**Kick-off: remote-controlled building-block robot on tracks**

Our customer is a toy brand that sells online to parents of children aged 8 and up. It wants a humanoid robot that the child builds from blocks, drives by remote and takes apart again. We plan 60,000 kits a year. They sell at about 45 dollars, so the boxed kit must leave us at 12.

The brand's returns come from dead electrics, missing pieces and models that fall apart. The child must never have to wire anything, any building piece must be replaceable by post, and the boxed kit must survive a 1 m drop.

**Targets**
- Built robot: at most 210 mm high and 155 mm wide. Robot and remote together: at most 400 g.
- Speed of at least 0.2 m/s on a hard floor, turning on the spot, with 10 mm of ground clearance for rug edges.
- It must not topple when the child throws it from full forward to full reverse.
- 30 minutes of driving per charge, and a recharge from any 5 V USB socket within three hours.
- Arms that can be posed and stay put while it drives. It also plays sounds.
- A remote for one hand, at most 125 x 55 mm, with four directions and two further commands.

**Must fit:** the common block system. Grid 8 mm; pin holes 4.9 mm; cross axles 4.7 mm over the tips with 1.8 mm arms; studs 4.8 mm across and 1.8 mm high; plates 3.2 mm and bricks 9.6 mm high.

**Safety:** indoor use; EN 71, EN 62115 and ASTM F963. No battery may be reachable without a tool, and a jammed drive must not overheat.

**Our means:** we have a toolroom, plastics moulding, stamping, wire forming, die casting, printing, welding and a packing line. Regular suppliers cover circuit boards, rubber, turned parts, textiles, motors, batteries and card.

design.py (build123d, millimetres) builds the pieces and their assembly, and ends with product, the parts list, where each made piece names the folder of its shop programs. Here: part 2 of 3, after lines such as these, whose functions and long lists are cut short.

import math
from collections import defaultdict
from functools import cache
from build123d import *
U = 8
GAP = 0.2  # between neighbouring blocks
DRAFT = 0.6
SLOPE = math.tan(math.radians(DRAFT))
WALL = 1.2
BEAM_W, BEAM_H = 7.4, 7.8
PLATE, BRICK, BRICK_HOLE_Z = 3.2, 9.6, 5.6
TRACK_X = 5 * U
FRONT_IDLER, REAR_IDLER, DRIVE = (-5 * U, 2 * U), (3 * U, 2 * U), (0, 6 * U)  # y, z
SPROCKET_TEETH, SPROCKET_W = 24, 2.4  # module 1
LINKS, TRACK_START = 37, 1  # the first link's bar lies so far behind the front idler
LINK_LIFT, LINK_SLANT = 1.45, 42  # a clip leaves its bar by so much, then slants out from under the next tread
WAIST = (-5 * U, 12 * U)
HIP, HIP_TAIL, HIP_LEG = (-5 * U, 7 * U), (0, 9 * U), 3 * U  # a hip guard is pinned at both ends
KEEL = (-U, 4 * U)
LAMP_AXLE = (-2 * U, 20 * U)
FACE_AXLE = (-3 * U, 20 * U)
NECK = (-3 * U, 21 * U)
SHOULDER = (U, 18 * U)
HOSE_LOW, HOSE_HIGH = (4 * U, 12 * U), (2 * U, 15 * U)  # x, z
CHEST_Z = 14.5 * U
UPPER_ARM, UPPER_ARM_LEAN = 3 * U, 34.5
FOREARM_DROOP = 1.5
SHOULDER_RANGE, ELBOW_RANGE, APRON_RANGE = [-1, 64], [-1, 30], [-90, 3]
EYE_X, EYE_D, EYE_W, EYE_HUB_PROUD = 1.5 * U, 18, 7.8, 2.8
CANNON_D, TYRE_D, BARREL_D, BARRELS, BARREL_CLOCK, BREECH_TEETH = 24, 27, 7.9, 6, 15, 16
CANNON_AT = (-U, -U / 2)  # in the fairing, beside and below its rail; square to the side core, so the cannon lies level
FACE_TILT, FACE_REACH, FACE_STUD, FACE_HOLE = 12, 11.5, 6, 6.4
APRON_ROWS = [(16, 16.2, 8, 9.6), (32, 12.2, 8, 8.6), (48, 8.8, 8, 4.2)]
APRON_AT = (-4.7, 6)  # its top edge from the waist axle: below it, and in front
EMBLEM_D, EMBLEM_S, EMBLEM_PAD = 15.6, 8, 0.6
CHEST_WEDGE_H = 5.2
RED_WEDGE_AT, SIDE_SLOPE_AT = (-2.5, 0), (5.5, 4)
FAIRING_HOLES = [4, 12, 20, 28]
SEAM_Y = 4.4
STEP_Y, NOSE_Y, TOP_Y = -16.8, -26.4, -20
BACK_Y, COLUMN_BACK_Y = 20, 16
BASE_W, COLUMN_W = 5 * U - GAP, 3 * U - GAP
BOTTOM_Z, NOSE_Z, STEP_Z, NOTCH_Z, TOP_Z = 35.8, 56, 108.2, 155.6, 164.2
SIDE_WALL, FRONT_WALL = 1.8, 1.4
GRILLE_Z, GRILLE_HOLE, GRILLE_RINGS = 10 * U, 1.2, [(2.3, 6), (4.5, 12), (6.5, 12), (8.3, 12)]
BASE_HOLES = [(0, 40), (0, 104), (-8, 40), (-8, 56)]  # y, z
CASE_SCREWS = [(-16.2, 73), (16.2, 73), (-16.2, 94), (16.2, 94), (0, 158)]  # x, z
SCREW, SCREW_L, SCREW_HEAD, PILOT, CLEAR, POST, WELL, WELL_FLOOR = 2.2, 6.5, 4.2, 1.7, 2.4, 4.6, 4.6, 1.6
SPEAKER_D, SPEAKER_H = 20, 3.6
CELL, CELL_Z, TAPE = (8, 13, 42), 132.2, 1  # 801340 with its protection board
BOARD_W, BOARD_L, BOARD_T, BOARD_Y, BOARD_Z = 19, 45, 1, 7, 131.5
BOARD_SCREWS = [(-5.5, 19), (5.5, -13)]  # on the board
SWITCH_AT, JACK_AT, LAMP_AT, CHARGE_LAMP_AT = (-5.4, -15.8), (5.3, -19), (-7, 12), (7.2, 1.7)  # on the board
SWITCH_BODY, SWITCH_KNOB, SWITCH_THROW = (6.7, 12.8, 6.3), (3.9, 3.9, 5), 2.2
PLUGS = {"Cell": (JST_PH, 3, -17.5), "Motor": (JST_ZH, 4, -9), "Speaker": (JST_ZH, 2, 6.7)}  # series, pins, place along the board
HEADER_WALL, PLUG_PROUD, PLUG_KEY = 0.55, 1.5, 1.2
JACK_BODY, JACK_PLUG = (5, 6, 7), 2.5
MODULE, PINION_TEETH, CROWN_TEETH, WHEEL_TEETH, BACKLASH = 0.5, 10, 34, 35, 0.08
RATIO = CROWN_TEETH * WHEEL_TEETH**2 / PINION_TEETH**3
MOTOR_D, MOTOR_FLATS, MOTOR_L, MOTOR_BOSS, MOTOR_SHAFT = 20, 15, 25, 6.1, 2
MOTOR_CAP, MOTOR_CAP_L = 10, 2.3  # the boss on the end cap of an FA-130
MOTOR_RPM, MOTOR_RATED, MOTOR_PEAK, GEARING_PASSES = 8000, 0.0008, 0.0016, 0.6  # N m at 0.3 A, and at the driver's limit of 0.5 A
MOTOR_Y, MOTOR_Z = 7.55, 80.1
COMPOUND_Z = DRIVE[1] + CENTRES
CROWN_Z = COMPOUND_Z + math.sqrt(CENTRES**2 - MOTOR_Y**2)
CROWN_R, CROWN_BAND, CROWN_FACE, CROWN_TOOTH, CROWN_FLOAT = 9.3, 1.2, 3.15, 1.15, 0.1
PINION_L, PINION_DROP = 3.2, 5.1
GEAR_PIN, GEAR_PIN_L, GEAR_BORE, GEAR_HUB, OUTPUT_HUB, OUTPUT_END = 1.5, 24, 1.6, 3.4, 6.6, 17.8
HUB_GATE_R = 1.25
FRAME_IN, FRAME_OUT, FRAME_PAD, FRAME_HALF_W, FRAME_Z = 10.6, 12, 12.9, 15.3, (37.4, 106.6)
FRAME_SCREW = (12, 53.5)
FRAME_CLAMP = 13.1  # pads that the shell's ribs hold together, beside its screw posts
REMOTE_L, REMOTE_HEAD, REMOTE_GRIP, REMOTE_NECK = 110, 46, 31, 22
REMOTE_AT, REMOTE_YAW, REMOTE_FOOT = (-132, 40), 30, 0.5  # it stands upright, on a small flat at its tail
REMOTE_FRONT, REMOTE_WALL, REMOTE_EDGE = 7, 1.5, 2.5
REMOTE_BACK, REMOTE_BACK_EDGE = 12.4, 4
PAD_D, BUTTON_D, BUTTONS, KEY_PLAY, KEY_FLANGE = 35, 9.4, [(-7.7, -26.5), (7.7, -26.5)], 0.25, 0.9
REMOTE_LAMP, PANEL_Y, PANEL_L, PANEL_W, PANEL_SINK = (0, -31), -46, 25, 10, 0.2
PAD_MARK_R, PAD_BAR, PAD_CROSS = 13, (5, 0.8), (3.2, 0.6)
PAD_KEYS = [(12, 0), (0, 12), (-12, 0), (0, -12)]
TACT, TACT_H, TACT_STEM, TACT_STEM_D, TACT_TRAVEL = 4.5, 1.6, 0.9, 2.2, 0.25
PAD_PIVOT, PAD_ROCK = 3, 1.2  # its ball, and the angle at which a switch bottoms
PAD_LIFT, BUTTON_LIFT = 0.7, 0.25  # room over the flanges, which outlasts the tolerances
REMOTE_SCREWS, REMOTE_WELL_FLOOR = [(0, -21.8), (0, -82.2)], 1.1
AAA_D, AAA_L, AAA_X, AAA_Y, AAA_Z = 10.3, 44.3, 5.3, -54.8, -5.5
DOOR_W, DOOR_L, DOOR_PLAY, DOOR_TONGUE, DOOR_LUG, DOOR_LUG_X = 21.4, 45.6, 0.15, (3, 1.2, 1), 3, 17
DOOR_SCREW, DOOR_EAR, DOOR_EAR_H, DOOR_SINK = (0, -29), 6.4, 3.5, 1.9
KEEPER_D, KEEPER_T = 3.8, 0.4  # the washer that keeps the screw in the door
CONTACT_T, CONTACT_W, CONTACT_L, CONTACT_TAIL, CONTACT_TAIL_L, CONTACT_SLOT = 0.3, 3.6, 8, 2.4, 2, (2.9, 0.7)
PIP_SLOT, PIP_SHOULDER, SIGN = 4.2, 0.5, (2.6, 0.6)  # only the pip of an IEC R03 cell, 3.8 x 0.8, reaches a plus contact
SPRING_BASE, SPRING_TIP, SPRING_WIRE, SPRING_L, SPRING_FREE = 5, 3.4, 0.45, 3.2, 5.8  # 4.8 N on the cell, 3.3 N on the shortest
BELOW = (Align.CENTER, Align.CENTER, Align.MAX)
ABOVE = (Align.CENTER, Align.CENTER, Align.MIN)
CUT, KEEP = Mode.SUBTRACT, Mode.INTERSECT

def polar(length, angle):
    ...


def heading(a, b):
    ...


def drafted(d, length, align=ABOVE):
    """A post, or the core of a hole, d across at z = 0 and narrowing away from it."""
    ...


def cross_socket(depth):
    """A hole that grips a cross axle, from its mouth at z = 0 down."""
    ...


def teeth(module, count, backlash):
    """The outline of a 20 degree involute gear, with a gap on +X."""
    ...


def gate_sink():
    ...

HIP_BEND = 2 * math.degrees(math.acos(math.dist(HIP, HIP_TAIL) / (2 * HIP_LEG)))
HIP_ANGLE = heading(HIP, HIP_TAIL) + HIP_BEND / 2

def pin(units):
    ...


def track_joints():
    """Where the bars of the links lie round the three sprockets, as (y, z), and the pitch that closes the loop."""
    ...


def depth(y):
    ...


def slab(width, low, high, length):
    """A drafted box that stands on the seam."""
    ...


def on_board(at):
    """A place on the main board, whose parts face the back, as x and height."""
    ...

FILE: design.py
@cache
def make_back_shell():
    low, high, seat = depth(BACK_Y), depth(COLUMN_BACK_Y), depth(BOARD_Y + BOARD_T)
    with BuildPart() as piece:
        add(slab(BASE_W, BOTTOM_Z, STEP_Z, low))
        add(slab(COLUMN_W, NOSE_Z, TOP_Z, high))
        add(slab(BASE_W - 2 * SIDE_WALL, BOTTOM_Z + WALL, STEP_Z - WALL, low + FRONT_WALL), mode=CUT)
        add(slab(COLUMN_W - 2 * SIDE_WALL, NOSE_Z, TOP_Z - WALL, high + FRONT_WALL), mode=CUT)
        for x, z in CASE_SCREWS:
            length = -(low if z < STEP_Z else high)
            with Locations((x, z, 0)):
                Cone(WELL / 2 + 1.1 + SLOPE * length, WELL / 2 + 1.1, length, align=BELOW)
                Cylinder(CLEAR / 2, U, mode=CUT)
            with Locations((x, z, -length)):
                add(drafted(WELL + 2 * SLOPE * length, length - WELL_FLOOR), mode=CUT)
        # Pads that hold the gearbox forward, and tongues that locate the front shell.
        with BuildSketch(Plane.XY.offset(low + FRONT_WALL)):
            with Locations((0, sum(FRAME_Z) / 2)):
                with GridLocations(FRAME_IN + FRAME_OUT, 56, 2, 2):
                    Rectangle(5, WALL)
        extrude(amount=BACK_Y - FRONT_WALL - FRAME_HALF_W - 0.1, taper=DRAFT)
        for width, back, heights in ((BASE_W, low, (44, 80)), (COLUMN_W, high, (157,))):
            places = [(side * (width / 2 - SIDE_WALL - 0.6), z) for side in (1, -1) for z in heights]
            with BuildSketch(Plane.XY.offset(back + FRONT_WALL)):
                with Locations(*places):
                    Rectangle(1.7, 1.7)
            extrude(amount=-back - FRONT_WALL, taper=DRAFT)
            with Locations(*places):
                Box(1, 1.2, WALL, align=ABOVE)
        with Locations(*[(*on_board(at), high + FRONT_WALL) for at in BOARD_SCREWS]):
            add(drafted(POST + 0.1, seat - high - FRONT_WALL))
        with Locations(*[(*on_board(at), seat) for at in BOARD_SCREWS]):
            add(drafted(PILOT + 0.1, SCREW_L, BELOW), mode=CUT)
        with BuildSketch(Plane.XY.offset(high)):
            with Locations(on_board(SWITCH_AT)):
                RectangleRounded(SWITCH_KNOB[0] + 1, SWITCH_KNOB[1] + SWITCH_THROW + 1.5, 0.5)
            with Locations(on_board(JACK_AT)):
                Rectangle(JACK_BODY[0] + 0.4, JACK_BODY[1] + 0.4)
            with Locations(on_board(LAMP_AT), on_board(CHARGE_LAMP_AT)):
                Circle(0.8)
        extrude(amount=FRONT_WALL, mode=CUT)
    return piece.part


@cache
def motor_section(grow=0.0):
    with BuildSketch() as section:
        Circle(MOTOR_D / 2 + grow)
        Rectangle(2 * MOTOR_D, MOTOR_FLATS + 2 * grow, mode=KEEP)
    return section.sketch


@cache
def make_gearbox_half():
    """Two of these, face to face, hold both motors and both gear trains. X: fore and aft; Y: height; Z: out from the middle."""
    pins = [(-MOTOR_Y, CROWN_Z), (MOTOR_Y, CROWN_Z), (0, COMPOUND_Z)]
    shelves = [(MOTOR_Z - 0.85, 2 * FRAME_HALF_W - 0.4), (MOTOR_Z + MOTOR_L / 2, 2 * MOTOR_Y + MOTOR_FLATS), (MOTOR_Z + MOTOR_L + 0.8, 3 * U)]
    well, post = (-FRAME_SCREW[0], FRAME_SCREW[1]), FRAME_SCREW
    with BuildPart() as piece:
        with BuildSketch(Plane.XY.offset(FRAME_IN)):
            with Locations((0, sum(FRAME_Z) / 2)):
                RectangleRounded(2 * FRAME_HALF_W, FRAME_Z[1] - FRAME_Z[0], 1)
        extrude(amount=FRAME_OUT - FRAME_IN)
        with BuildSketch(Plane.XY.offset(FRAME_IN)):
            for z, length in shelves:
                with Locations((0, z)):
                    Rectangle(length, 1.4)
            with Locations((0, FRAME_Z[0] + 0.6)):
                Rectangle(2 * FRAME_HALF_W - 2, 1.1)
        extrude(amount=-FRAME_IN, taper=DRAFT)
        # The middle shelf reaches round the motors' flats.
        with BuildSketch(Plane.XY.offset(FRAME_IN - 1)):
            with Locations((0, shelves[1][0])):
                Rectangle(2 * (MOTOR_Y + WALL) + MOTOR_FLATS, 1.4 - 2 * SLOPE)
        extrude(amount=-6, taper=DRAFT)
        for y in (-MOTOR_Y, MOTOR_Y):
            with BuildSketch(Plane((y, MOTOR_Z, 0), x_dir=(0, 0, 1), z_dir=(0, 1, 0))):
                add(motor_section(0.06))
            extrude(amount=MOTOR_L, mode=CUT)
            with Locations((y, MOTOR_Z, 0)):
                Cylinder(MOTOR_BOSS / 2 + 0.03, U, rotation=(90, 0, 0), mode=CUT)
            with BuildSketch(Plane((y, MOTOR_Z + MOTOR_L, 0), x_dir=(0, 0, 1), z_dir=(0, 1, 0))):
                Circle(MOTOR_CAP / 2 + 0.03)
                with Locations((0, math.copysign(MOTOR_CAP / 2, y))):
                    Rectangle(0.7 * MOTOR_CAP, MOTOR_CAP / 2)
            extrude(amount=MOTOR_CAP_L, mode=CUT)
        with Locations(*[(0, z, FRAME_OUT) for x, z in CASE_SCREWS if x > 0]):
            Cone(2, 1.2, FRAME_CLAMP - FRAME_OUT, align=ABOVE)
        with BuildSketch(Plane.XY.offset(FRAME_OUT)):
            with Locations(*pins):
                Circle(1.9)
            with Locations((0, DRIVE[1])):
                Circle(OUTPUT_HUB / 2 + 1.3)
        extrude(amount=FRAME_PAD - FRAME_OUT)
        with Locations((*pins[1], FRAME_IN)):
            add(drafted(GEAR_HUB + 0.3, FRAME_IN, BELOW))
        with Locations((*pins[1], 0)):
            add(drafted(GEAR_PIN + 0.25, FRAME_IN - 1), mode=CUT)
        with Locations(*[(*at, GEAR_PIN_L / 2 + 0.05) for at in pins]):
            Cylinder((GEAR_PIN - 0.02) / 2, 2.5, align=BELOW, mode=CUT)
        with Locations((*post, FRAME_IN)):
            add(drafted(POST + 0.2, FRAME_IN, BELOW))
        with Locations((*post, 0)):
            add(drafted(PILOT + 0.1, FRAME_IN), mode=CUT)
        with Locations((*well, FRAME_IN)):
            add(drafted(WELL + 2, FRAME_IN, BELOW))
        with Locations((*well, FRAME_OUT)):
            add(drafted(WELL + 0.1, FRAME_OUT - WELL_FLOOR, BELOW), mode=CUT)
        with Locations(well):
            Cylinder(CLEAR / 2, U, mode=CUT)
        with Locations((0, DRIVE[1], FRAME_IN)):
            Cylinder(OUTPUT_HUB / 2 + 0.1, U, align=ABOVE, mode=CUT)
    return piece.part


# The gears turn about Z, and z is the distance from the middle of the module.
PINION_Z, WHEEL_Z, OUTPUT_Z = (4.3, 7), (4.7, 6.7), (7.3, 10.4)
CROWN_GATE, COMPOUND_GATE, OUTPUT_GATE = (HUB_GATE_R, 0, FRAME_IN - CROWN_FLOAT), (HUB_GATE_R, 0, GAP / 2), (0, 0, GAP / 2)


@cache
def make_motor_pinion():
    with BuildPart() as piece:
        extrude(teeth(MODULE, PINION_TEETH, BACKLASH), amount=PINION_L)
        Cylinder((MOTOR_SHAFT - 0.06) / 2, 2 * U, mode=CUT)
    return piece.part


@cache
def make_crown_gear():
    with BuildPart() as tooth:
        with BuildSketch(Plane.YZ.offset(CROWN_R - CROWN_BAND - 0.05)):
            Polygon((-0.52, CROWN_FACE), (-0.11, CROWN_FACE - CROWN_TOOTH), (0.11, CROWN_FACE - CROWN_TOOTH), (0.52, CROWN_FACE), align=None)
        extrude(amount=CROWN_BAND)
    with BuildPart() as piece:
        with Locations((0, 0, CROWN_FACE)):
            Cylinder(CROWN_R, PINION_Z[0] - CROWN_FACE, align=ABOVE)
            Cylinder(GEAR_HUB / 2, CROWN_FACE - CROWN_FLOAT, align=BELOW)
        with PolarLocations(0, CROWN_TEETH):
            add(tooth.part)
        extrude(Pos(0, 0, PINION_Z[0]) * teeth(MODULE, PINION_TEETH, BACKLASH), amount=PINION_Z[1] - PINION_Z[0])
        with Locations((0, 0, PINION_Z[1])):
            add(drafted(GEAR_HUB, FRAME_IN - CROWN_FLOAT - PINION_Z[1]))
        Cylinder(GEAR_BORE / 2, FRAME_IN, align=ABOVE, mode=CUT)
        with Locations(CROWN_GATE):
            add(gate_sink(), mode=CUT)
    return piece.part


@cache
def make_compound_gear():
    with BuildPart() as piece:
        extrude(Pos(0, 0, WHEEL_Z[0]) * teeth(MODULE, WHEEL_TEETH, BACKLASH), amount=WHEEL_Z[1] - WHEEL_Z[0])
        extrude(Pos(0, 0, WHEEL_Z[1]) * teeth(MODULE, PINION_TEETH, BACKLASH), amount=FRAME_IN - GAP - WHEEL_Z[1])
        with Locations((0, 0, WHEEL_Z[0])):
            add(drafted(GEAR_HUB + 0.1, WHEEL_Z[0] - GAP / 2, BELOW))
        Cylinder(GEAR_BORE / 2, FRAME_IN, align=ABOVE, mode=CUT)
        with Locations(COMPOUND_GATE):
            add(gate_sink(), mode=CUT)
    return piece.part


@cache
def make_output_gear():
    with BuildPart() as piece:
        extrude(Pos(0, 0, OUTPUT_Z[0]) * teeth(MODULE, WHEEL_TEETH, BACKLASH), amount=OUTPUT_Z[1] - OUTPUT_Z[0])
        with Locations((0, 0, OUTPUT_Z[1])):
            add(drafted(OUTPUT_HUB + 0.04, OUTPUT_END - OUTPUT_Z[1]))
        with Locations((0, 0, OUTPUT_Z[0])):
            add(drafted(GEAR_HUB - 0.2, OUTPUT_Z[0] - GAP / 2, BELOW))
        with Locations((0, 0, OUTPUT_END)):
            add(cross_socket(OUTPUT_END - 1.5 * U), mode=CUT)
        with Locations(OUTPUT_GATE):
            add(gate_sink(), mode=CUT)
    return piece.part


def make_motor_can():
    """Size 130: the front face is at z = 0, the shaft points down, the two tags stand out on -Y."""
    with BuildPart() as piece:
        extrude(motor_section(), amount=MOTOR_L)
        Cylinder(MOTOR_BOSS / 2, 1.6, align=BELOW)
        Cylinder(MOTOR_CAP / 2, MOTOR_L + MOTOR_CAP_L, align=ABOVE)
        with Locations((0, -MOTOR_FLATS / 2 - 0.7, MOTOR_L - 3)):
            with GridLocations(U, 0, 2, 1):
                Box(1.6, 2, 0.4)
        Cylinder(MOTOR_SHAFT / 2 + 0.02, 2 * MOTOR_L, mode=CUT)
    return piece.part


def make_motor_shaft():
    with BuildPart() as piece:
        with Locations((0, 0, -PINION_DROP)):
            Cylinder(MOTOR_SHAFT / 2, MOTOR_L + PINION_DROP - 0.1, align=ABOVE)
    return piece.part


def make_gear_pin():
    with BuildPart() as piece:
        Cylinder(GEAR_PIN / 2, GEAR_PIN_L, align=ABOVE)
        chamfer(piece.edges().filter_by(GeomType.CIRCLE), 0.15)
    return piece.part


@cache
def make_screw():
    with BuildPart() as piece:
        with BuildSketch(Plane.XZ):
            Polygon((0, -SCREW_L), (0.2, -SCREW_L), (SCREW / 2, 1.76 - SCREW_L), (SCREW / 2, 0), (SCREW_HEAD / 2, 0), (SCREW_HEAD / 2, 1.05), (1.4, 1.8), (0, 1.8), align=None)
        revolve(axis=Axis.Z)
        with Locations((0, 0, 1.8)):
            Box(2, 0.5, 2, mode=CUT)
            Box(0.5, 2, 2, mode=CUT)
    return piece.part


def make_speaker():
    with BuildPart() as piece:
        with BuildSketch(Plane.XZ):
            rim = SPEAKER_D / 2
            Polygon((0, 0.8), (rim - 1.2, 0.6), (rim - 1.2, 0), (rim, 0), (rim, 2.2), (5.5, 2.4), (5.5, SPEAKER_H), (0, SPEAKER_H), align=None)
        revolve(axis=Axis.Z)
    return piece.part


def make_cell():
    with BuildPart() as piece:
        Box(*CELL)
        fillet(piece.edges().filter_by(Axis.Z), 1)
    return piece.part


def make_foam_tape():
    with BuildPart() as piece:
        Box(TAPE, CELL[1] - 3, CELL[2] - 12)
    return piece.part


@cache
def make_main_board():
    with BuildPart() as piece:
        with BuildSketch():
            Rectangle(BOARD_W, BOARD_L)
            with Locations(*BOARD_SCREWS):
                Circle(CLEAR / 2, mode=CUT)
        extrude(amount=BOARD_T)
    return piece.part


def make_switch():
    with BuildPart() as piece:
        Box(*SWITCH_BODY, align=ABOVE)
        with Locations((0, 0, SWITCH_BODY[2])):
            Box(SWITCH_KNOB[0] + 0.1, SWITCH_KNOB[1] + SWITCH_THROW, 2, align=BELOW, mode=CUT)
    return piece.part


def make_switch_knob():
    with BuildPart() as piece:
        with Locations((0, SWITCH_THROW / 2, SWITCH_BODY[2] - 1.95)):
            Box(*SWITCH_KNOB[:2], SWITCH_KNOB[2] + 1.95, align=ABOVE)
    return piece.part


def plug_pins(name):
    """Where the pins of a plug lie along the main board."""
    (pitch, *_), count, middle = PLUGS[name]
    return [middle + (k - (count - 1) / 2) * pitch for k in range(count)]


def header(name):
    """Its pins lie along Y, and a slot in one wall keys the plug."""
    (pitch, ends, width, height, floor), count, _ = PLUGS[name]
    length = (count - 1) * pitch + ends
    with BuildPart() as piece:
        Box(width, length, height, align=ABOVE)
        with Locations((0, 0, floor)):
            Box(width - 2 * HEADER_WALL - 0.04, length - 2 * HEADER_WALL - 0.04, height, align=ABOVE, mode=CUT)
        with Locations((width / 2, 0, height / 2)):
            Box(2, PLUG_KEY + 0.2, height, align=ABOVE, mode=CUT)
    return piece.part


def plug(name):
    (pitch, ends, width, height, floor), count, _ = PLUGS[name]
    with BuildPart() as piece:
        with Locations((0, 0, height + PLUG_PROUD)):
            Box(width - 2 * HEADER_WALL, (count - 1) * pitch + ends - 2 * HEADER_WALL, height + PLUG_PROUD - floor, align=BELOW)
        with Locations((width / 2 - HEADER_WALL, 0, height + PLUG_PROUD)):
            Box(1, PLUG_KEY, height / 2 + 1, align=BELOW)
    return piece.part


def make_cell_header():
    return header("Cell")


def make_cell_plug():
    return plug("Cell")


def make_motor_header():
    return header("Motor")


def make_motor_plug():
    return plug("Motor")


def make_speaker_header():
    return header("Speaker")


def make_speaker_plug():
    return plug("Speaker")


def make_jack():
    with BuildPart() as piece:
        Box(*JACK_BODY, align=ABOVE)
        with Locations((0, 0, 1)):
            Cylinder(JACK_PLUG / 2 + 0.15, JACK_BODY[2], align=ABOVE, mode=CUT)
            Cylinder(0.35, JACK_BODY[2] - 2, align=ABOVE)
    return piece.part


# ---------------------------------------------------------------- Remote

REMOTE_TAIL = REMOTE_HEAD / 2 - REMOTE_L - REMOTE_FOOT + REMOTE_GRIP / 2  # the centre of its round end


@cache
def remote_plan(inset):
    """A round head on a straight grip."""
    foot = REMOTE_HEAD / 2 - REMOTE_L
    with BuildSketch() as plan:
        Circle(REMOTE_HEAD / 2 - inset)
        SlotCenterPoint((0, REMOTE_TAIL / 2), (0, REMOTE_TAIL), REMOTE_GRIP - 2 * inset)
        fillet(plan.vertices().filter_by_position(Axis.Y, -REMOTE_HEAD / 2, -5), REMOTE_NECK + inset)
        with Locations((0, foot + inset)):
            Rectangle(REMOTE_GRIP, U, align=(Align.CENTER, Align.MAX), mode=CUT)
        fillet(plan.vertices().group_by(Axis.Y)[0], 9 - inset)
    return plan.sketch


@cache
def remote_body(height, edge, inset):
    with BuildPart() as body:
        extrude(remote_plan(inset), amount=height - math.copysign(inset, height), taper=2)
        fillet(body.edges().group_by(Axis.Z)[-1 if height > 0 else 0], edge - inset)
    return body.part


@cache
def make_remote_front():
    ceiling = REMOTE_FRONT - REMOTE_WALL
    with BuildPart() as piece:
        add(remote_body(REMOTE_FRONT, REMOTE_EDGE, 0))
        add(remote_body(REMOTE_FRONT, REMOTE_EDGE, REMOTE_WALL), mode=CUT)
        with Locations(*[(*at, ceiling) for at in REMOTE_SCREWS]):
            add(drafted(POST, ceiling - BOARD_T, BELOW))
        with Locations(*[(*at, BOARD_T) for at in REMOTE_SCREWS]):
            add(drafted(PILOT + 0.1, ceiling - BOARD_T + 0.4), mode=CUT)
        with BuildSketch(Plane.XY.offset(ceiling)):
            Circle(PAD_D / 2 + KEY_PLAY)
            with Locations(*BUTTONS):
                Circle(BUTTON_D / 2 + KEY_PLAY)
            with Locations(REMOTE_LAMP):
                Circle(0.7)
        extrude(amount=REMOTE_WALL, mode=CUT)
        with BuildSketch(Plane.XY.offset(REMOTE_FRONT)):
            with Locations((0, PANEL_Y)):
                SlotOverall(PANEL_L, PANEL_W, rotation=90)
                SlotOverall(PANEL_L - 1.4, PANEL_W - 1.4, rotation=90, mode=CUT)
        extrude(amount=-0.5, mode=CUT)
        with BuildSketch(Plane.XY.offset(REMOTE_FRONT)):
            with Locations((0, PANEL_Y)):
                SlotOverall(PANEL_L - 1, PANEL_W - 1, rotation=90)
        extrude(amount=-PANEL_SINK, mode=CUT)
        # A rib keys the pad against turning.
        with Locations((0, PAD_D / 2 + KEY_PLAY + 0.1, ceiling)):
            Box(1.2, 3, 2.4, align=(Align.CENTER, Align.MIN, Align.MAX))
    return piece.part


@cache
def door_plan(play):
    """The door's outline about its own middle, with the ear for its screw."""
    with BuildSketch() as plan:
        RectangleRounded(DOOR_W - 2 * play, DOOR_L - 2 * play, 1)
        SlotCenterPoint((0, DOOR_L / 2), (0, DOOR_SCREW[1] - AAA_Y), DOOR_EAR + 2 * (DOOR_PLAY - play))
    return plan.sketch


@cache
def make_remote_back():
    floor, seat = REMOTE_WALL - REMOTE_BACK, DOOR_EAR_H - REMOTE_BACK
    head, tail = REMOTE_SCREWS
    with BuildPart() as inside:
        with Locations(*[(*at, floor - 0.5) for at in REMOTE_SCREWS]):
            add(drafted(WELL + 2.2, 0.5 - floor))
        # Posts under the pad's pivot and switches, cheeks beside the cells, and a web from the last boss to the wall.
        with Locations(*[(x, y, floor) for x, y in [(0, 0), *PAD_KEYS[:3]]]):
            add(drafted(2.6, -floor))
        with BuildSketch(Plane.XY.offset(floor)):
            with Locations((0, AAA_Y)):
                with GridLocations(DOOR_W + 4.1, 30, 2, 2):
                    Rectangle(4, 1.3)
            with Locations(tail):
                Rectangle(WELL, U, align=(Align.CENTER, Align.MAX))
        extrude(amount=-floor - 0.3, taper=DRAFT)
        # The boss for the door's screw stands out from the first boss on a web, over the door's ear.
        with BuildSketch(Plane.XY.offset(floor)):
            with Locations((Vector(head) + Vector(DOOR_SCREW)) / 2):
                Rectangle(2, math.dist(head, DOOR_SCREW))
        extrude(amount=seat + SCREW_L - floor, taper=DRAFT)
        with Locations((*DOOR_SCREW, seat)):
            add(drafted(POST + 0.2, SCREW_L + 0.5))
            Cylinder(DOOR_EAR / 2 + DOOR_PLAY, DOOR_EAR_H, align=BELOW, mode=CUT)
        add(remote_body(-REMOTE_BACK, REMOTE_BACK_EDGE, 0.5), mode=KEEP)
    # A wall backs each contact and spring, and two shoulders keep a reversed cell off the plus contact.
    with BuildPart() as bay:
        inner, end, rib = AAA_X - PIP_SLOT / 2 - WALL, AAA_L / 2, 1.4
        with BuildSketch(Plane.XY.offset(floor)):
            for turn in (0, 180):
                with Locations(Location((0, AAA_Y), turn)):
                    with Locations((inner, end + CONTACT_T), (inner, -end - SPRING_L - rib)):
                        Rectangle(REMOTE_GRIP / 2, rib, align=Align.MIN)
                    with Locations((inner, end - PIP_SHOULDER)):
                        Rectangle(WALL, 5, align=Align.MIN)
                    with Locations((AAA_X + PIP_SLOT / 2, end - PIP_SHOULDER)):
                        Rectangle(WALL, rib, align=Align.MIN)
        extrude(amount=-floor - 1.5, taper=DRAFT)
        with Locations((*DOOR_SCREW, seat)):
            Cylinder(DOOR_EAR / 2 + DOOR_PLAY, DOOR_EAR_H, align=BELOW, mode=CUT)
        add(remote_body(-REMOTE_BACK, REMOTE_BACK_EDGE, 0.5), mode=KEEP)
    with BuildPart() as piece:
        add(remote_body(-REMOTE_BACK, REMOTE_BACK_EDGE, 0))
        add(remote_body(-REMOTE_BACK, REMOTE_BACK_EDGE, REMOTE_WALL), mode=CUT)
        add(inside.part)
        extrude(Pos(0, AAA_Y, -REMOTE_BACK) * door_plan(0), amount=REMOTE_WALL + 0.2, mode=CUT)
        add(bay.part)
        with Locations(*[(*at, -REMOTE_BACK) for at in REMOTE_SCREWS]):
            add(drafted(WELL + 0.2, REMOTE_BACK - REMOTE_WELL_FLOOR), mode=CUT)
        with Locations(*REMOTE_SCREWS):
            Cylinder(CLEAR / 2, U, mode=CUT)
        with Locations((*DOOR_SCREW, seat)):
            add(drafted(PILOT + 0.1, SCREW_L - 0.4), mode=CUT)
        with Locations((0, AAA_Y, floor)):
            with GridLocations(DOOR_LUG_X, DOOR_L + 1, 2, 2):
                Box(DOOR_LUG, 2.1, WALL, align=ABOVE)
        # A plus and a minus at the ends of each cell.
        with BuildSketch(Plane.XY.offset(-REMOTE_BACK)):
            with Locations((0, AAA_Y)):
                with GridLocations(2 * AAA_X, DOOR_L + 4.4, 2, 2):
                    Rectangle(*SIGN)
                with Locations(*[(s * AAA_X, s * (DOOR_L + 4.4) / 2) for s in (1, -1)]):
                    Rectangle(*SIGN[::-1])
        extrude(amount=0.3, mode=CUT)
    return piece.part


@cache
def make_remote_door():
    """A flush lid on four lugs of the shell, with a tongue at one end and a screw at the other. Its outside is at z = 0."""
    end, (width, reach, thick), screw = DOOR_PLAY - DOOR_L / 2, DOOR_TONGUE, (0, DOOR_SCREW[1] - AAA_Y)
    with BuildPart() as piece:
        extrude(door_plan(DOOR_PLAY), amount=REMOTE_WALL)
        with BuildSketch(Plane.YZ):
            tip, under = end - reach, REMOTE_WALL + 0.1
            Polygon((end + 2, REMOTE_WALL), (end + 1.5, under + thick), (tip, under + thick), (tip, under + 0.3), (tip + 0.3, under), (end, under), (end, REMOTE_WALL), align=None)
        extrude(amount=width / 2, both=True)
        with BuildSketch(Plane.XY.offset(REMOTE_WALL)):
            Rectangle(1.2, DOOR_L - U)
        extrude(amount=2.2)
        with Locations((*screw, REMOTE_WALL)):
            add(drafted(DOOR_EAR - 0.2, DOOR_EAR_H - REMOTE_WALL))
        with Locations(screw):
            add(drafted(SCREW_HEAD + 0.3, DOOR_SINK), mode=CUT)
            Cylinder(CLEAR / 2, U, mode=CUT)
        with Locations((*screw, DOOR_EAR_H)):
            Cylinder(KEEPER_D / 2 + 0.1, KEEPER_T + 0.1, align=BELOW, mode=CUT)
        with Locations((0, end + 6, 0)):
            with GridLocations(0, 1.6, 1, 3):
                Box(U, 0.8, 0.6, mode=CUT)
    return piece.part


def make_retaining_washer():
    """Its bore grips the root of the screw's thread, and is drawn at the thread's crest."""
    with BuildPart() as piece:
        Cylinder(KEEPER_D / 2, KEEPER_T, align=ABOVE)
        Cylinder(SCREW / 2 - 0.02, KEEPER_T, align=ABOVE, mode=CUT)
    return piece.part


KEY_Z = BOARD_T + TACT_H + TACT_STEM  # where a key rests on its switch
PAD_PIVOT_Z = BOARD_T + PAD_PIVOT / 2


def key(d, dish, pushers, lift):
    """A cap with a dished top and a flange that lies by lift under the shell; pushers stand on the switches."""
    ceiling, top = REMOTE_FRONT - REMOTE_WALL - lift, REMOTE_FRONT + 1
    with BuildPart() as piece:
        with BuildSketch(Plane.XZ):
            with BuildLine():
                rim = d / 2
                Polyline((0, top - dish), (0, top - dish - 1.3), (rim - 1.3, top - 1.6), (rim - 1.2, ceiling - 1), (rim + KEY_FLANGE, ceiling - 1), (rim + KEY_FLANGE, ceiling), (rim, ceiling), (rim - 0.05, top - 0.4), (rim - 0.5, top))
                TangentArc((0, top - dish), (rim - 0.5, top), tangent=(1, 0))
            make_face()
        revolve(axis=Axis.Z)
        with Locations(*[(x, y, top - dish - 0.6) for x, y in pushers]):
            add(drafted(2.4, top - dish - 0.6 - KEY_Z, BELOW))
    return piece.part


@cache
def make_remote_pad():
    with BuildPart() as piece:
        add(key(PAD_D, 0.5, PAD_KEYS, PAD_LIFT))
        # It rocks on a ball-ended post that stands on the board.
        with Locations((0, 0, PAD_PIVOT_Z)):
            Sphere(PAD_PIVOT / 2)
            Cone(PAD_PIVOT / 2, PAD_PIVOT / 2 + 0.05, REMOTE_FRONT - PAD_PIVOT_Z - 0.5, align=ABOVE)
        with Locations((0, PAD_D / 2, 0)):
            Box(1.6, 3, 2 * (REMOTE_FRONT - REMOTE_WALL), align=(Align.CENTER, Align.MIN, Align.CENTER), mode=CUT)
        with BuildSketch(Plane.XY.offset(REMOTE_FRONT + 0.55)):
            with PolarLocations(PAD_MARK_R, 4):
                Rectangle(*PAD_BAR)
            with PolarLocations(PAD_MARK_R, 4, 45):
                Rectangle(*PAD_CROSS)
                Rectangle(*PAD_CROSS[::-1])
        extrude(amount=1, mode=CUT)
    return piece.part


@cache
def make_remote_button():
    return key(BUTTON_D, 0.4, [(0, 0)], BUTTON_LIFT)


def make_tact_switch():
    with BuildPart() as piece:
        Box(TACT, TACT, TACT_H, align=ABOVE)
        with Locations((0, 0, TACT_H / 2 - TACT_TRAVEL)):
            Cylinder(TACT_STEM_D / 2 + 0.05, TACT_H, align=ABOVE, mode=CUT)
    return piece.part


def make_tact_stem():
    with BuildPart() as piece:
        with Locations((0, 0, TACT_H / 2)):
            Cylinder(TACT_STEM_D / 2, TACT_H / 2 + TACT_STEM, align=ABOVE)
    return piece.part


@cache
def make_cell_contact():
    """A flat plate for a cell's plus pip, with a tail along +Y that is soldered into the board."""
    with BuildPart() as piece:
        with BuildSketch() as plan:
            Rectangle(CONTACT_W, CONTACT_L, align=(Align.CENTER, Align.MAX))
            Rectangle(CONTACT_TAIL, CONTACT_TAIL_L, align=(Align.CENTER, Align.MIN))
            fillet(plan.vertices(), CONTACT_T / 2)
        extrude(amount=CONTACT_T)
    return piece.part


def make_cell_spring():
    """A conical coil along Z as fitted, on its base at z = 0; its tail points along +Y."""
    with BuildPart() as piece:
        Cone(SPRING_BASE / 2, SPRING_TIP / 2, SPRING_L, align=ABOVE)
        Cone(SPRING_BASE / 2 - SPRING_WIRE, SPRING_TIP / 2 - SPRING_WIRE, SPRING_L, align=ABOVE, mode=CUT)
        with Locations((0, SPRING_BASE / 2 - SPRING_WIRE + 0.05, SPRING_WIRE / 2 + 0.02)):
            Cylinder(SPRING_WIRE / 2, CONTACT_TAIL_L - AAA_Z - SPRING_BASE / 2, rotation=(-90, 0, 0), align=ABOVE)
    return piece.part


# Where the tails pass through the board: the plus and the minus of each cell.
CONTACTS = [(s * AAA_X, AAA_Y + s * (AAA_L + CONTACT_T) / 2) for s in (1, -1)]
SPRINGS = [(s * AAA_X, AAA_Y - s * (AAA_L / 2 + SPRING_L - SPRING_WIRE / 2)) for s in (1, -1)]


@cache
def remote_board_plan():
    with BuildSketch() as plan:
        Circle(REMOTE_HEAD / 2 - 6)
        SlotCenterPoint((0, REMOTE_TAIL / 2), (0, REMOTE_TAIL), REMOTE_GRIP - 6)
        fillet(plan.vertices().filter_by_position(Axis.Y, -REMOTE_HEAD / 2, -5), 3)
    return plan.sketch


@cache
def make_remote_board():
    with BuildPart() as piece:
        extrude(remote_board_plan(), amount=BOARD_T)
        with Locations(*REMOTE_SCREWS):
            Cylinder(CLEAR / 2, U, mode=CUT)
        with BuildSketch():
            with Locations(*CONTACTS):
                SlotOverall(*CONTACT_SLOT)
            with Locations(*SPRINGS):
                Circle(CONTACT_SLOT[1] / 2)
        extrude(amount=BOARD_T, mode=CUT)
    return piece.part


def make_aaa_cell():
    with BuildPart() as piece:
        Cylinder(AAA_D / 2, AAA_L - 1.2, align=ABOVE)
        chamfer(piece.edges().filter_by(GeomType.CIRCLE), 0.45)
        Cylinder(1.85, AAA_L, align=ABOVE)
    return piece.part


# ---------------------------------------------------------------- The build, step by step
# Each call of put() places one copy, joins it to what holds it and adds its step to the order.

PLACES, BODIES, JOINS, ORDER = defaultdict(list), defaultdict(list), [], []
JOINTS, COUPLES, FOLLOWERS, DRIVES, STOPS, WHEELS = [], [], [], [], [], []
SIDES = {"left": 1, "right": -1}
X, Y, Z = Vector(1, 0, 0), Vector(0, 1, 0), Vector(0, 0, 1)
ELBOW = (SHOULDER[0] + polar(UPPER_ARM, UPPER_ARM_LEAN - 90)[0], SHOULDER[1] + polar(UPPER_ARM, UPPER_ARM_LEAN - 90)[1])


def put(piece, place, way=None, travel=10, body="frame", steps=ORDER, **joins):
    PLACES[piece].append(place)
    copy = f"{piece}-{len(PLACES[piece])}"
    BODIES[body].append(copy)
    for how, others in joins.items():
        JOINS.extend([copy, other, how] for other in others)
    steps.append({"put": [copy]} if way is None else {"put": [copy], "from": list(way), "travel": travel})
    return copy


def together(steps):
    """The last two copies are one bought unit, and go in as one."""
    steps[-2]["put"] += steps.pop()["put"]


def put_group(name, group, way=None, travel=10, steps=ORDER):
    ORDER.append({"group": name, "steps": group})
    steps.append({"put": [f"@{name}"]} if way is None else {"put": [f"@{name}"], "from": list(way), "travel": travel})


def at(origin, x_dir=X, z_dir=Z):
    return Plane(origin, x_dir=x_dir, z_dir=z_dir).location


def flat(x, y, z, angle=0):
    """For a beam or gear whose Z lies across the robot; angle: its X, from the back toward the top."""
    return at((x, y, z), (0, *polar(1, angle)), X)


def along(x, y, z, way, angle=0):
    """For a pin or axle that points across the robot."""
    return Pos(x, y, z) * Rot(angle, 0, 0) * at((0, 0, 0), X * way)


def hinge(name, on, origin, axis=X, **more):
    JOINTS.append({"name": name, "type": "hinge", "on": on, "moves": name, "at": list(origin), "axis": list(axis), **more})


def slide(name, origin, axis, travel, play=0, **more):
    JOINTS.append({"name": name, "type": "slide", "on": "frame", "moves": name, "at": list(origin), "axis": list(axis), "range": [-play, travel], **more})


def sprocket_angle(centre):
    """Turns a gap of the sprocket to a link's bar."""
    return heading(centre, min(track_joints()[0], key=lambda joint: round(math.dist(centre, joint), 3)))


def meshed(angle, toward, teeth_driving, teeth_driven):
    """The angle of a gear that lies in the direction toward from one that stands at angle."""
    return toward + 180 + (toward - angle) * teeth_driving / teeth_driven + 180 / teeth_driven

def build_gearbox():
    steps, turn = [], {"left": Rot(0, 0, 0), "right": Rot(0, 0, 180)}
    lower = put("Gearbox half", turn["right"] * flat(0, 0, 0), steps=steps)
    shafts = [(-MOTOR_Y, CROWN_Z), (MOTOR_Y, CROWN_Z), (0, COMPOUND_Z)]
    pins = [put("Gear pin", flat(-GEAR_PIN_L / 2, y, z), X, 14, steps=steps, press=[lower]) for y, z in shafts]
    gears, pinions = {}, {}
    for side, s in SIDES.items():
        output = s * sprocket_angle(DRIVE)
        compound = meshed(output, 90, WHEEL_TEETH, PINION_TEETH)
        crown = meshed(compound, heading(shafts[2], shafts[0]), WHEEL_TEETH, PINION_TEETH)
        gears[side] = [("Output gear", "track", DRIVE, output), ("Compound gear", "compound gear", shafts[2], compound), ("Crown gear", "crown gear", shafts[0], crown)]
        pinions[side] = (90 - crown) * CROWN_TEETH / PINION_TEETH

    def train(side, order):
        return {piece: put(piece, turn[side] * flat(0, *centre, angle), X, 24, f"{side} {body}", steps) for piece, body, centre, angle in gears[side][::order]}

    trains = {"right": train("right", 1)}
    for side in SIDES:
        unit, seat = [], turn[side] * Pos(0, -MOTOR_Y, MOTOR_Z)
        can = put("Motor can", seat, steps=unit)
        shaft = put("Motor shaft", seat, body=f"{side} motor", steps=unit)
        together(unit)
        pinion = put("Motor pinion", seat * Pos(0, 0, -PINION_DROP) * Rot(0, 0, pinions[side]), -Z, 5, f"{side} motor", unit, press=[shaft])
        put_group(f"{side} motor", unit, X, 24, steps)
        pinions[side] = pinion
        torques = {name: round(torque * RATIO * GEARING_PASSES, 3) for name, torque in (("rated", MOTOR_RATED), ("peak", MOTOR_PEAK))}
        DRIVES.append({"joint": f"{side} track", "by": [can, shaft], **torques, "speed": round(MOTOR_RPM * 6 / RATIO), "brake": False})
    trains["left"] = train("left", -1)
    put("Gearbox half", flat(0, 0, 0), X, 24, steps=steps, press=pins)
    for side, s in SIDES.items():
        put("Screw", turn[side] * flat(WELL_FLOOR, -FRAME_SCREW[0], FRAME_SCREW[1]), X * s, 18, steps=steps)
        hinge(f"{side} track", "frame", (s * FRAME_OUT, *DRIVE))
        hinge(f"{side} compound gear", "frame", (s * WHEEL_Z[0], 0, COMPOUND_Z))
        hinge(f"{side} crown gear", "frame", (s * WHEEL_Z[0], -s * MOTOR_Y, CROWN_Z))
        hinge(f"{side} motor", "frame", (0, -s * MOTOR_Y, MOTOR_Z), Z)
        output, compound, crown = (trains[side][piece] for piece, *_ in gears[side])
        spur = -WHEEL_TEETH / PINION_TEETH
        COUPLES.append({"follows": f"{side} compound gear", "drive": f"{side} track", "ratio": spur, "between": [compound, output]})
        COUPLES.append({"follows": f"{side} crown gear", "drive": f"{side} compound gear", "ratio": spur, "between": [crown, compound]})
        COUPLES.append({"follows": f"{side} motor", "drive": f"{side} crown gear", "ratio": -s * CROWN_TEETH / PINION_TEETH, "between": [pinions[side], crown]})
    return steps, {side: trains[side]["Output gear"] for side in SIDES}


SHELL = at((0, SEAM_Y, 0), X, -Y)
BOARD = at((0, BOARD_Y, BOARD_Z), -X, Y)
INNER_NOSE_Y = NOSE_Y + FRONT_WALL


def build_module():
    gearbox, outputs = build_gearbox()
    shell = put("Front shell", SHELL)
    put("Loudspeaker", at((0, INNER_NOSE_Y, GRILLE_Z), X, Y), Y, 32, glue=[shell])
    padded, seat = [], Pos(0, INNER_NOSE_Y + CELL[1] / 2, CELL_Z)
    cell = put("Cell", seat, steps=padded)
    for s in SIDES.values():
        put("Foam tape", seat * Pos(s * (CELL[0] + TAPE) / 2, 0, 0), X * s, steps=padded, glue=[cell])
    put_group("cell", padded, Y, 32)
    put("Cell cover", SHELL, Y, 20)
    put_group("gearbox", gearbox, Y, 24)

    fitted, back = [], []
    board = put("Main board", BOARD, steps=fitted)
    switch = put("Power switch", BOARD * Pos(*SWITCH_AT, BOARD_T), Y, steps=fitted, solder=[board])
    knob = put("Power switch knob", BOARD * Pos(*SWITCH_AT, BOARD_T), body="power switch", steps=fitted)
    together(fitted)
    slide("power switch", PLACES["Power switch"][0].position, -Z, SWITCH_THROW, holds_by=[switch, knob])
    STOPS.extend({"joint": "power switch", "at": end, "between": [knob, switch]} for end in (0, SWITCH_THROW))
    put("Charging jack", BOARD * Pos(*JACK_AT, BOARD_T), Y, steps=fitted, solder=[board])
    seats = {name: BOARD * Pos(0, place) * Rot(180, 0, 0) for name, (_, _, place) in PLUGS.items()}
    headers = {name: put(f"{name} header", seat, -Y, steps=fitted, solder=[board]) for name, seat in seats.items()}
    put("Back shell", SHELL, steps=back)
    put_group("main board", fitted, -Y, 16, back)
    for place in BOARD_SCREWS:
        put("Screw", BOARD * Pos(*place) * Rot(180, 0, 0), -Y, steps=back)
    # Three unlike keyed plugs go in while the back is held off on their leads, whose slack then folds into the cover's channel.
    for name, seat in seats.items():
        put(f"{name} plug", seat, -Y, steps=back, press=[headers[name]])
    put_group("back", back, Y)
    for x, z in CASE_SCREWS:
        put("Screw", at((x, SEAM_Y + WELL_FLOOR, z), X, Y), Y, 22)
    return shell, outputs


def build_chassis(shell):
    """The struts under the module, and the light blue beams that tie them to it."""
    struts = {}
    for side, s in SIDES.items():
        pins = [put("Pin black", along(s * 2.5 * U, y, z, s), X * s, snap=[shell]) for y, z in BASE_HOLES if y == KEEL[0]]
        put("Beam 5 light blue", flat(s * 3 * U, *KEEL, 90), X * s, snap=pins)
        struts[side] = put("Strut", flat(s * 2 * U, *WAIST, -90), -Z, 6)
    sleeves = [put("Sleeve", flat(x, *KEEL), -Z) for x in (-U, 0, U)]
    put("Axle 7", along(0, *KEEL, 1), X, 7 * U, press=[*struts.values(), *sleeves])
    return struts


def build_track(side, shell, output):
    s = SIDES[side]
    out, (axis_y, axis_z), idler_z = X * s, DRIVE, FRONT_IDLER[1]
    deck_z, post_y = idler_z + U, -2 * U

    def pin(piece, x, y, z, holder, way=out):
        return put(piece, along(s * x * U, y, z, s), way, snap=[holder])

    through = pin("Long pin", 2.5, axis_y, axis_z - U, shell)
    spine = put("Beam 11", flat(s * 3 * U, axis_y, deck_z, 90), out, 18, press=[through], snap=[pin("Pin black", 2.5, axis_y, 13 * U, shell)])
    tee = put("T beam", flat(s * 2 * U, axis_y, idler_z, 90), -out, 9, snap=[pin("Pin black", 2.5, axis_y, z, spine, -out) for z in (deck_z, deck_z + U)])
    upright = put("L beam black", flat(s * 4 * U, axis_y, deck_z, 90), out, snap=[through, pin("Pin black", 3.5, axis_y, axis_z + U, spine)])
    pins = [pin("Long pin", 2.5, y, idler_z, tee) for y in (-U, U)]
    put("Beam 3", flat(s * 3 * U, -U, idler_z), out, 18, press=pins)
    rail = put("Beam 9", flat(s * 4 * U, *FRONT_IDLER), out, snap=pins)
    upper = [pin("Long pin", 4.5, y, deck_z, upright) for y in (post_y, axis_y)]
    lower = pin("Long pin", 4.5, post_y, idler_z, rail)
    put("T beam", flat(s * TRACK_X, post_y, deck_z), out, 18, press=[*upper, lower])

    wheels = [(f"{side} track", DRIVE), (f"idler of the {side} track, front", FRONT_IDLER), (f"idler of the {side} track, rear", REAR_IDLER)]
    angles = [sprocket_angle(centre) for _, centre in wheels]
    axles = [
        put("Axle 5", along(s * 4 * U, *DRIVE, s, angles[0]), out, 34, wheels[0][0], press=[output]),
        put("Stud axle", along(s * (3.5 * U + GAP / 2), *FRONT_IDLER, s, angles[1]), -out, 26, wheels[1][0]),
        put("Axle 3 yellow", along(s * TRACK_X, *REAR_IDLER, s, angles[2]), out, 10, wheels[2][0]),
    ]
    sprockets = [put("Track sprocket", flat(s * TRACK_X, *centre, angle), out, 18, body, press=[shaft]) for (body, centre), angle, shaft in zip(wheels, angles, axles)]
    rail = put("Beam 9", flat(s * 6 * U, *FRONT_IDLER), out, snap=[lower])
    put("L beam black", flat(s * 6 * U, axis_y, deck_z, 90), out, snap=upper)

    joints, links = track_joints()[0], []
    spans = list(zip(joints, joints[1:]))[::-1]
    for a, b in spans:
        onward, outward = (Vector(0, *polar(1, heading(a, b) - turn)) for turn in (0, 90))
        neighbours = links[-1:] + links[: len(links) == LINKS - 1]
        links.append(put("Track link", at((s * TRACK_X, *a), -X, outward), snap=neighbours))
        # Its clips slant in under the last link's tread, and go mouth first onto that link's bar.
        back, rise = polar(U, LINK_SLANT)
        ORDER[-1]["path"] = [list(outward * LINK_LIFT), list(outward * rise - onward * back)]
    # The chain, drawn round the sprockets, is closed by swinging the first link's clips down onto the last bar.
    ORDER[-1]["in_place"] = "wound"
    # The chain turns both idlers with the drive sprocket; it is named link by link, by those that lie on either wheel.
    for (body, centre), idler in zip(wheels[1:], sprockets[1:]):
        hinge(body, "frame", (s * TRACK_X, *centre))
        for link, ends in zip(links, spans):
            if min(math.dist(end, wheel) for end in ends for wheel in (centre, DRIVE)) < SPROCKET_TEETH / 2 + 2:
                COUPLES.append({"follows": body, "drive": f"{side} track", "ratio": 1, "between": [idler, sprockets[0]], "belt": link})
        WHEELS.append([body, idler])

    studs = [pin("Half pin", 6.5, y, idler_z, rail) for y in (FRONT_IDLER[0] + U, REAR_IDLER[0] - U)]
    put("Tile 1x8", at((s * 6.5 * U, FRONT_IDLER[0] + 4.5 * U, idler_z), Y, out), out, press=studs)
    return spine


def build_hip(side, shell, strut, spine):
    s = SIDES[side]
    out, (front, foot), top = X * s, HIP, WAIST[1] - U

    def pin(piece, x, y, z, holder, angle=0):
        return put(piece, along(s * x * U, y, z, s, angle), out, snap=[holder])

    upright = put("L beam blue", flat(s * 3 * U, front, top, -90), out, snap=[pin("Pin black", 2.5, front, z, strut) for z in (top, foot + U)])
    ends = [pin("Long axle pin black", 3.5, *HIP, upright, HIP_ANGLE), pin("Long axle pin black", 3.5, *HIP_TAIL, spine, HIP_ANGLE - HIP_BEND)]
    for piece, x in (("Hip beam white", 4), ("Hip beam blue", 5)):
        put(piece, flat(s * x * U, *HIP, HIP_ANGLE), out, 18, press=ends)
    pins = [pin("Pin black", 3.5, front + U, top, upright), pin("Pin blue", 3.5, front + 2 * U, top, upright), pin("Pin black", 3.5, 0, top, spine)]
    put("Beam 5 blue", flat(s * 4 * U, front + U, top), out, snap=pins)

    put("Sleeve", flat(s * 2 * U, 0, 14 * U), out, press=[pin("Axle pin", 1.5, 0, 14 * U, shell)])
    pegs = [put("Axle hub", flat(s * x, 0, z), out, snap=[pin("Pin black", x / U - 0.5, 0, z, holder)]) for (x, z), holder in ((HOSE_LOW, spine), (HOSE_HIGH, shell))]
    low, high = (Vector(s * x, 1.5 * U - GAP / 2, z) for x, z in (HOSE_LOW, HOSE_HIGH))
    put("Hose", at((low + high) / 2, low - high, (low - high).cross(Y)), Y, press=pegs)
    put("Pin hub grey", at((s * 2 * U, 0, 16 * U), -out, Y), out, snap=[shell])


def build_waist(struts):
    place = at((0, *WAIST), X, -Y)
    hanger = put("Apron hanger", place, -Y, body="apron")
    for side, s in SIDES.items():
        bush = put("Half bush", flat(s * 1.25 * U, *WAIST), -Y)
        shaft = put("Axle 3 black", along(s * 2 * U, *WAIST, s), X * s, 18, press=[struts[side], bush])
        put("Sleeve", flat(s * 3 * U, *WAIST), X * s, press=[shaft])
    place *= Pos(0, *APRON_AT)
    apron = put("Apron", place, -Y, body="apron", press=[hanger])
    put("Emblem", place * Pos(0, -EMBLEM_S, APRON_ROWS[0][3] + EMBLEM_PAD), -Y, body="apron", press=[apron])
    hinge("apron", "frame", (0, *WAIST), range=APRON_RANGE, holds_by=[hanger, shaft])


def build_chest(shell):
    put("Tile 1x5", at((0, NOSE_Y, CHEST_Z - 2 * U), X, -Y), -Y, 4, press=[shell])
    brick = put("Chest brick", at((0, NOSE_Y, CHEST_Z), X, -Y), -Y, press=[shell])
    for x, colour in ((-U, "blue"), (0, "light blue"), (U, "blue")):
        put(f"Chest slope {colour}", at((x, NOSE_Y - BRICK, CHEST_Z), Z, -Y), -Y, press=[brick])
    for side, s in SIDES.items():
        out = X * s
        socket = Vector(s * 1.5 * U, NOSE_Y - BRICK_HOLE_Z, CHEST_Z)
        wedge = put(f"Chest wedge {side}", at(socket, Y, out), out, 4, press=[brick])
        put(f"Red wedge {side}", at(socket + Vector(s * CHEST_WEDGE_H, *RED_WEDGE_AT), Y, out), out, 4, press=[wedge])
        put("Side slope", at(socket + Vector(s * CHEST_WEDGE_H, *SIDE_SLOPE_AT), Z, out), out, 4, press=[wedge])

    put("Tile 1x3", at((0, NOSE_Y, CHEST_Z + 2 * U), X, -Y), -Y, press=[shell])
    put("Tile 2x3", at((0, NOSE_Y, CHEST_Z + 3.5 * U), X, -Y), -Y, press=[shell])
    place = Pos(0, *FACE_AXLE) * Rot(90 + FACE_TILT, 0, 0)
    bracket = put("Face bracket", place * Rot(90, 0, 0), -Y)
    put("Axle 3 grey", along(0, *FACE_AXLE, 1), X, 25, press=[bracket, shell])
    put("Face wedge", place * Pos(0, FACE_STUD, FACE_REACH), Plane(place).z_dir, press=[bracket])


def build_forearm(side):
    """Two holed bricks, their tiles and grilles, the fairing and the cannon; y and z count from the elbow."""
    s, body, steps = SIDES[side], f"{side} elbow", []
    elbow = Pos(0, *ELBOW) * Rot(FOREARM_DROOP, 0, 0)
    out, back, up = X * s, Plane(elbow).y_dir, Plane(elbow).z_dir
    front, base, top = -5.5 * U, -BRICK_HOLE_Z, BRICK - BRICK_HOLE_Z

    def fit(piece, place, way, travel=10, **joins):
        return put(piece, elbow * place, way, travel, body, steps, **joins)

    outer = fit("Brick 1x6", at((s * 5 * U, front + 3 * U, base), Y), None)
    pins = [fit("Pin black", along(s * 4.5 * U, front + k * U, 0, s), -out, snap=[outer]) for k in (1.5, 2.5)]
    inner = fit("Brick 1x4", at((s * 4 * U, front + 2 * U, base), Y), -out, snap=pins)
    fit("Grille tile", at((s * 4.5 * U, front + U / 2, top)), up, press=[inner, outer])
    fit("Tile 2x3", at((s * 4.5 * U, front + 2.5 * U, top), Y), up, press=[inner, outer])
    for x, brick in ((4, inner), (5, outer)):
        fit("Grille slope", at((s * x * U, front + 2 * U, base), Y), -up, press=[brick])
    pins = [fit("Axle pin", along(s * 5.5 * U, front + FAIRING_HOLES[k], 0, s), out, snap=[outer]) for k in (0, -1)]
    fairing = fit(f"Fairing {side}", at((s * 6 * U, front, 0), Y), out, press=pins)

    breech = at((s * (6 * U - CANNON_AT[0]), front - U / 2, CANNON_AT[1]), X, -Y)
    shaft = fit("Axle 3 black", breech * Rot(0, 90, 0), -back, press=[fairing])
    fit("Cannon gear", breech, -back, 18, press=[shaft])
    wheel = fit("Cannon wheel", breech * Pos(0, 0, U), -back, press=[shaft])
    fit("Tyre", breech * Pos(0, 0, U), -back, press=[wheel])
    for k in range(BARRELS):
        seat = breech * Pos(*polar(U, BARREL_CLOCK + 360 * k / BARRELS), 1.5 * U)
        fit("Barrel", seat * Pos(0, 0, U / 2), -back, snap=[fit("Pin black", seat * Rot(0, 90, 0), -back, snap=[wheel])])
    return steps, outer


def build_arm(side, shell):
    s = SIDES[side]
    out, shoulder_z = X * s, SHOULDER[1]
    pins = [put("Pin black", along(s * 1.5 * U, -U, shoulder_z + dz, s), out, snap=[shell]) for dz in (-U, U)]
    block = put("Cross block", flat(s * 2 * U, -U, shoulder_z, 90), out, snap=pins)
    peg = put("Pin blue", at((s * 2 * U, -U / 2, shoulder_z), Y), Y, snap=[block])
    yoke = put("Beam 5 grey", at((s * 2 * U, 0, shoulder_z), out, Y), Y, snap=[peg])
    pins = [put("Axle pin", at((s * (2.5 * U + FAIRING_HOLES[k]), -U / 2, shoulder_z), -Y), -Y, snap=[yoke]) for k in (0, -1)]
    put(f"Fairing {side}", at((s * 2.5 * U, -U, shoulder_z), out), -Y, press=pins)

    socket = put("Pin hub grey", flat(s * 5 * U, *SHOULDER, 180), Y, snap=[yoke])
    shoulder_pin = put("Pin black", along(s * 4.5 * U, *SHOULDER, s), -out, 9, snap=[socket])
    upper = put("Beam 4 grey", flat(s * 4 * U, *SHOULDER, UPPER_ARM_LEAN - 90), -out, 8, f"{side} shoulder")
    elbow_pin = put("Pin black", along(s * 4.5 * U, *ELBOW, s), out, body=f"{side} shoulder", snap=[upper])
    steps, brick = build_forearm(side)
    put_group(f"{side} forearm", steps, out)
    # A friction pin holds some 40 N mm; the level forearm asks 8.
    hinge(f"{side} shoulder", "frame", (s * 4.5 * U, *SHOULDER), range=SHOULDER_RANGE, holds_by=[shoulder_pin, upper])
    hinge(f"{side} elbow", f"{side} shoulder", (s * 4.5 * U, *ELBOW), range=ELBOW_RANGE, holds_by=[elbow_pin, brick])

    lamp_y, lamp_z = LAMP_AXLE
    shaft = put("Long axle pin grey", along(s * 1.5 * U, *LAMP_AXLE, s), out, snap=[shell])
    put("Sleeve", flat(s * 2 * U, *LAMP_AXLE), out, 18, press=[shaft])
    carrier = put("Lamp block", at((s * 3 * U, lamp_y, lamp_z - U), X, -Y), out, press=[shaft])
    for x in (2, 3, 4):
        put("Lamp", at((s * x * U, lamp_y - BEAM_H / 2, lamp_z - U), X, -Y), -Y, 6, press=[carrier])


def build_head(shell):
    (neck_y, neck_z), eye_z, brow_z = NECK, NECK[1] + U, NECK[1] + 2 * U
    necks, hood_pins = [], {}
    for side, s in SIDES.items():
        pins = [put("Pin black", along(s * 1.5 * U, 0, neck_z - k * U, s), X * s, snap=[shell]) for k in (1, 2)]
        post = put("Beam 4 blue", flat(s * 2 * U, 0, neck_z - 2 * U, 90), X * s, snap=pins)
        necks.append(put("Neck beam", at((s * U, 0, neck_z), -Y, -X), Z))
        hood_pins[side] = [put("Long pin", along(s * 2.5 * U, 0, z, -s), X * s, 17, press=[post], snap=[necks[-1]]) for z in (neck_z, eye_z)]
    bar = put("Eye bar", at((0, neck_y, eye_z), X, Y), Z)
    put("Axle 3 grey", along(0, *NECK, 1), X, 25, press=[*necks, bar])
    for side, s in SIDES.items():
        crest = put("Axle hub", flat(s * U / 2, neck_y, brow_z, -90), Z, press=[bar])
        shaft = put("Axle pin", along(s * U, neck_y, brow_z, s), X * s, snap=[crest])
        put(f"Brow {side}", at((s * (U + GAP / 2), neck_y, brow_z), X * s), X * s, press=[shaft])
        put(f"Hood {side}", at((s * 3 * U, 0, eye_z), Y, X * s), X * s, snap=hood_pins[side])
        sleeve = put("Sleeve", at((s * EYE_X, neck_y - U, eye_z), X, Y), -Y)
        shaft = put("Long axle pin blue", at((s * EYE_X, neck_y - 1.5 * U, eye_z), Y, X), -Y, 17, press=[sleeve, bar])
        put("Eye", at((s * EYE_X, neck_y - 2 * U, eye_z), X, -Y), -Y, snap=[shaft])


REMOTE = Pos(*REMOTE_AT, REMOTE_L - REMOTE_HEAD / 2) * Rot(0, 0, REMOTE_YAW) * Rot(90, 0, 0)
KEYS = ["right", "forward", "left", "back", "first", "second"]


def build_remote():
    steps, fitted, face = [], [], Plane(REMOTE).z_dir

    def fit(piece, place, way, travel=14, group=steps, body="frame", **joins):
        return put(piece, REMOTE * place, way, travel, body, group, **joins)

    board, switches = fit("Remote board", Pos(), None, group=fitted), {}
    for name, place in zip(KEYS, PAD_KEYS + BUTTONS):
        seat = Pos(*place, BOARD_T)
        case = fit("Tact switch", seat, face, group=fitted, solder=[board])
        switches[name] = fit("Tact switch stem", seat, None, group=fitted, body=f"{name} switch"), case
        together(fitted)
        slide(f"{name} switch", (REMOTE * seat).position, -face, TACT_TRAVEL)
    for s in (1, -1):
        fit("Cell contact", at((s * AAA_X, AAA_Y + s * AAA_L / 2, 0), X * -s, Y * s), -face, group=fitted, solder=[board])
        fit("Cell spring", at((s * AAA_X, AAA_Y - s * (AAA_L / 2 + SPRING_L), AAA_Z), X * -s, Y * s), -face, group=fitted, solder=[board])
    front = fit("Remote front", Pos(), None)
    keys = dict.fromkeys(KEYS[:4], fit("Remote pad", Pos(), -face, body="pad"))
    rock = [-PAD_ROCK, PAD_ROCK]
    JOINTS.append({"name": "pad", "type": "ball", "on": "frame", "moves": "pad", "at": list((REMOTE * Pos(0, 0, PAD_PIVOT_Z)).position), "axis": list(face), "range": {"tilt": rock, "lean": rock, "turn": [-0.4, 0.4]}, "holds_by": "hand"})
    for name, place in zip(KEYS[4:], BUTTONS):
        keys[name] = fit("Remote button", Pos(*place), -face, body=f"{name} button")
        slide(f"{name} button", (REMOTE * Pos(*place)).position, -face, TACT_TRAVEL, BUTTON_LIFT, holds_by="hand")
        STOPS.append({"joint": f"{name} button", "at": -BUTTON_LIFT, "between": [keys[name], front]})
    # A finger presses a key, and the dome of its switch returns it.
    FOLLOWERS.extend({"joint": f"{name} switch", "between": [switches[name][0], keys[name]], "toward": -1} for name in KEYS)
    put_group("remote board", fitted, -face, 10, steps)
    fit("Remote back", Pos(), -face)
    for x, y in REMOTE_SCREWS:
        fit("Screw", Pos(x, y, -REMOTE_WELL_FLOOR) * Rot(180, 0, 0), -face, 18)
    for s in (1, -1):
        fit("AAA cell", Pos(s * AAA_X, AAA_Y - s * AAA_L / 2, AAA_Z) * Rot(-s * 90, 0, 0), -face)
    # The door keeps its screw by a washer; it goes in tongue first and swings shut as the screw is driven.
    door = []
    fit("Remote door", Pos(0, AAA_Y, -REMOTE_BACK), None, group=door)
    screw = fit("Screw", Pos(*DOOR_SCREW, DOOR_SINK - REMOTE_BACK) * Rot(180, 0, 0), -face, group=door)
    fit("Retaining washer", Pos(*DOOR_SCREW, DOOR_EAR_H - REMOTE_BACK - KEEPER_T - 0.05), face, group=door, press=[screw])
    put_group("door", door, (Plane(REMOTE).y_dir - face * 0.4).normalized(), 14, steps)
    steps[-1]["turn"] = {"at": list((REMOTE * Pos(0, AAA_Y - DOOR_L / 2 + DOOR_PLAY, -REMOTE_BACK)).position), "axis": list(Plane(REMOTE).x_dir), "angle": -20}
    put_group("remote", steps, face, 20)


def build():
    shell, outputs = build_module()
    struts = build_chassis(shell)
    for side in SIDES:
        build_hip(side, shell, struts[side], build_track(side, shell, outputs[side]))
    build_chest(shell)
    build_waist(struts)
    for side in SIDES:
        build_arm(side, shell)
    build_head(shell)
    build_remote()
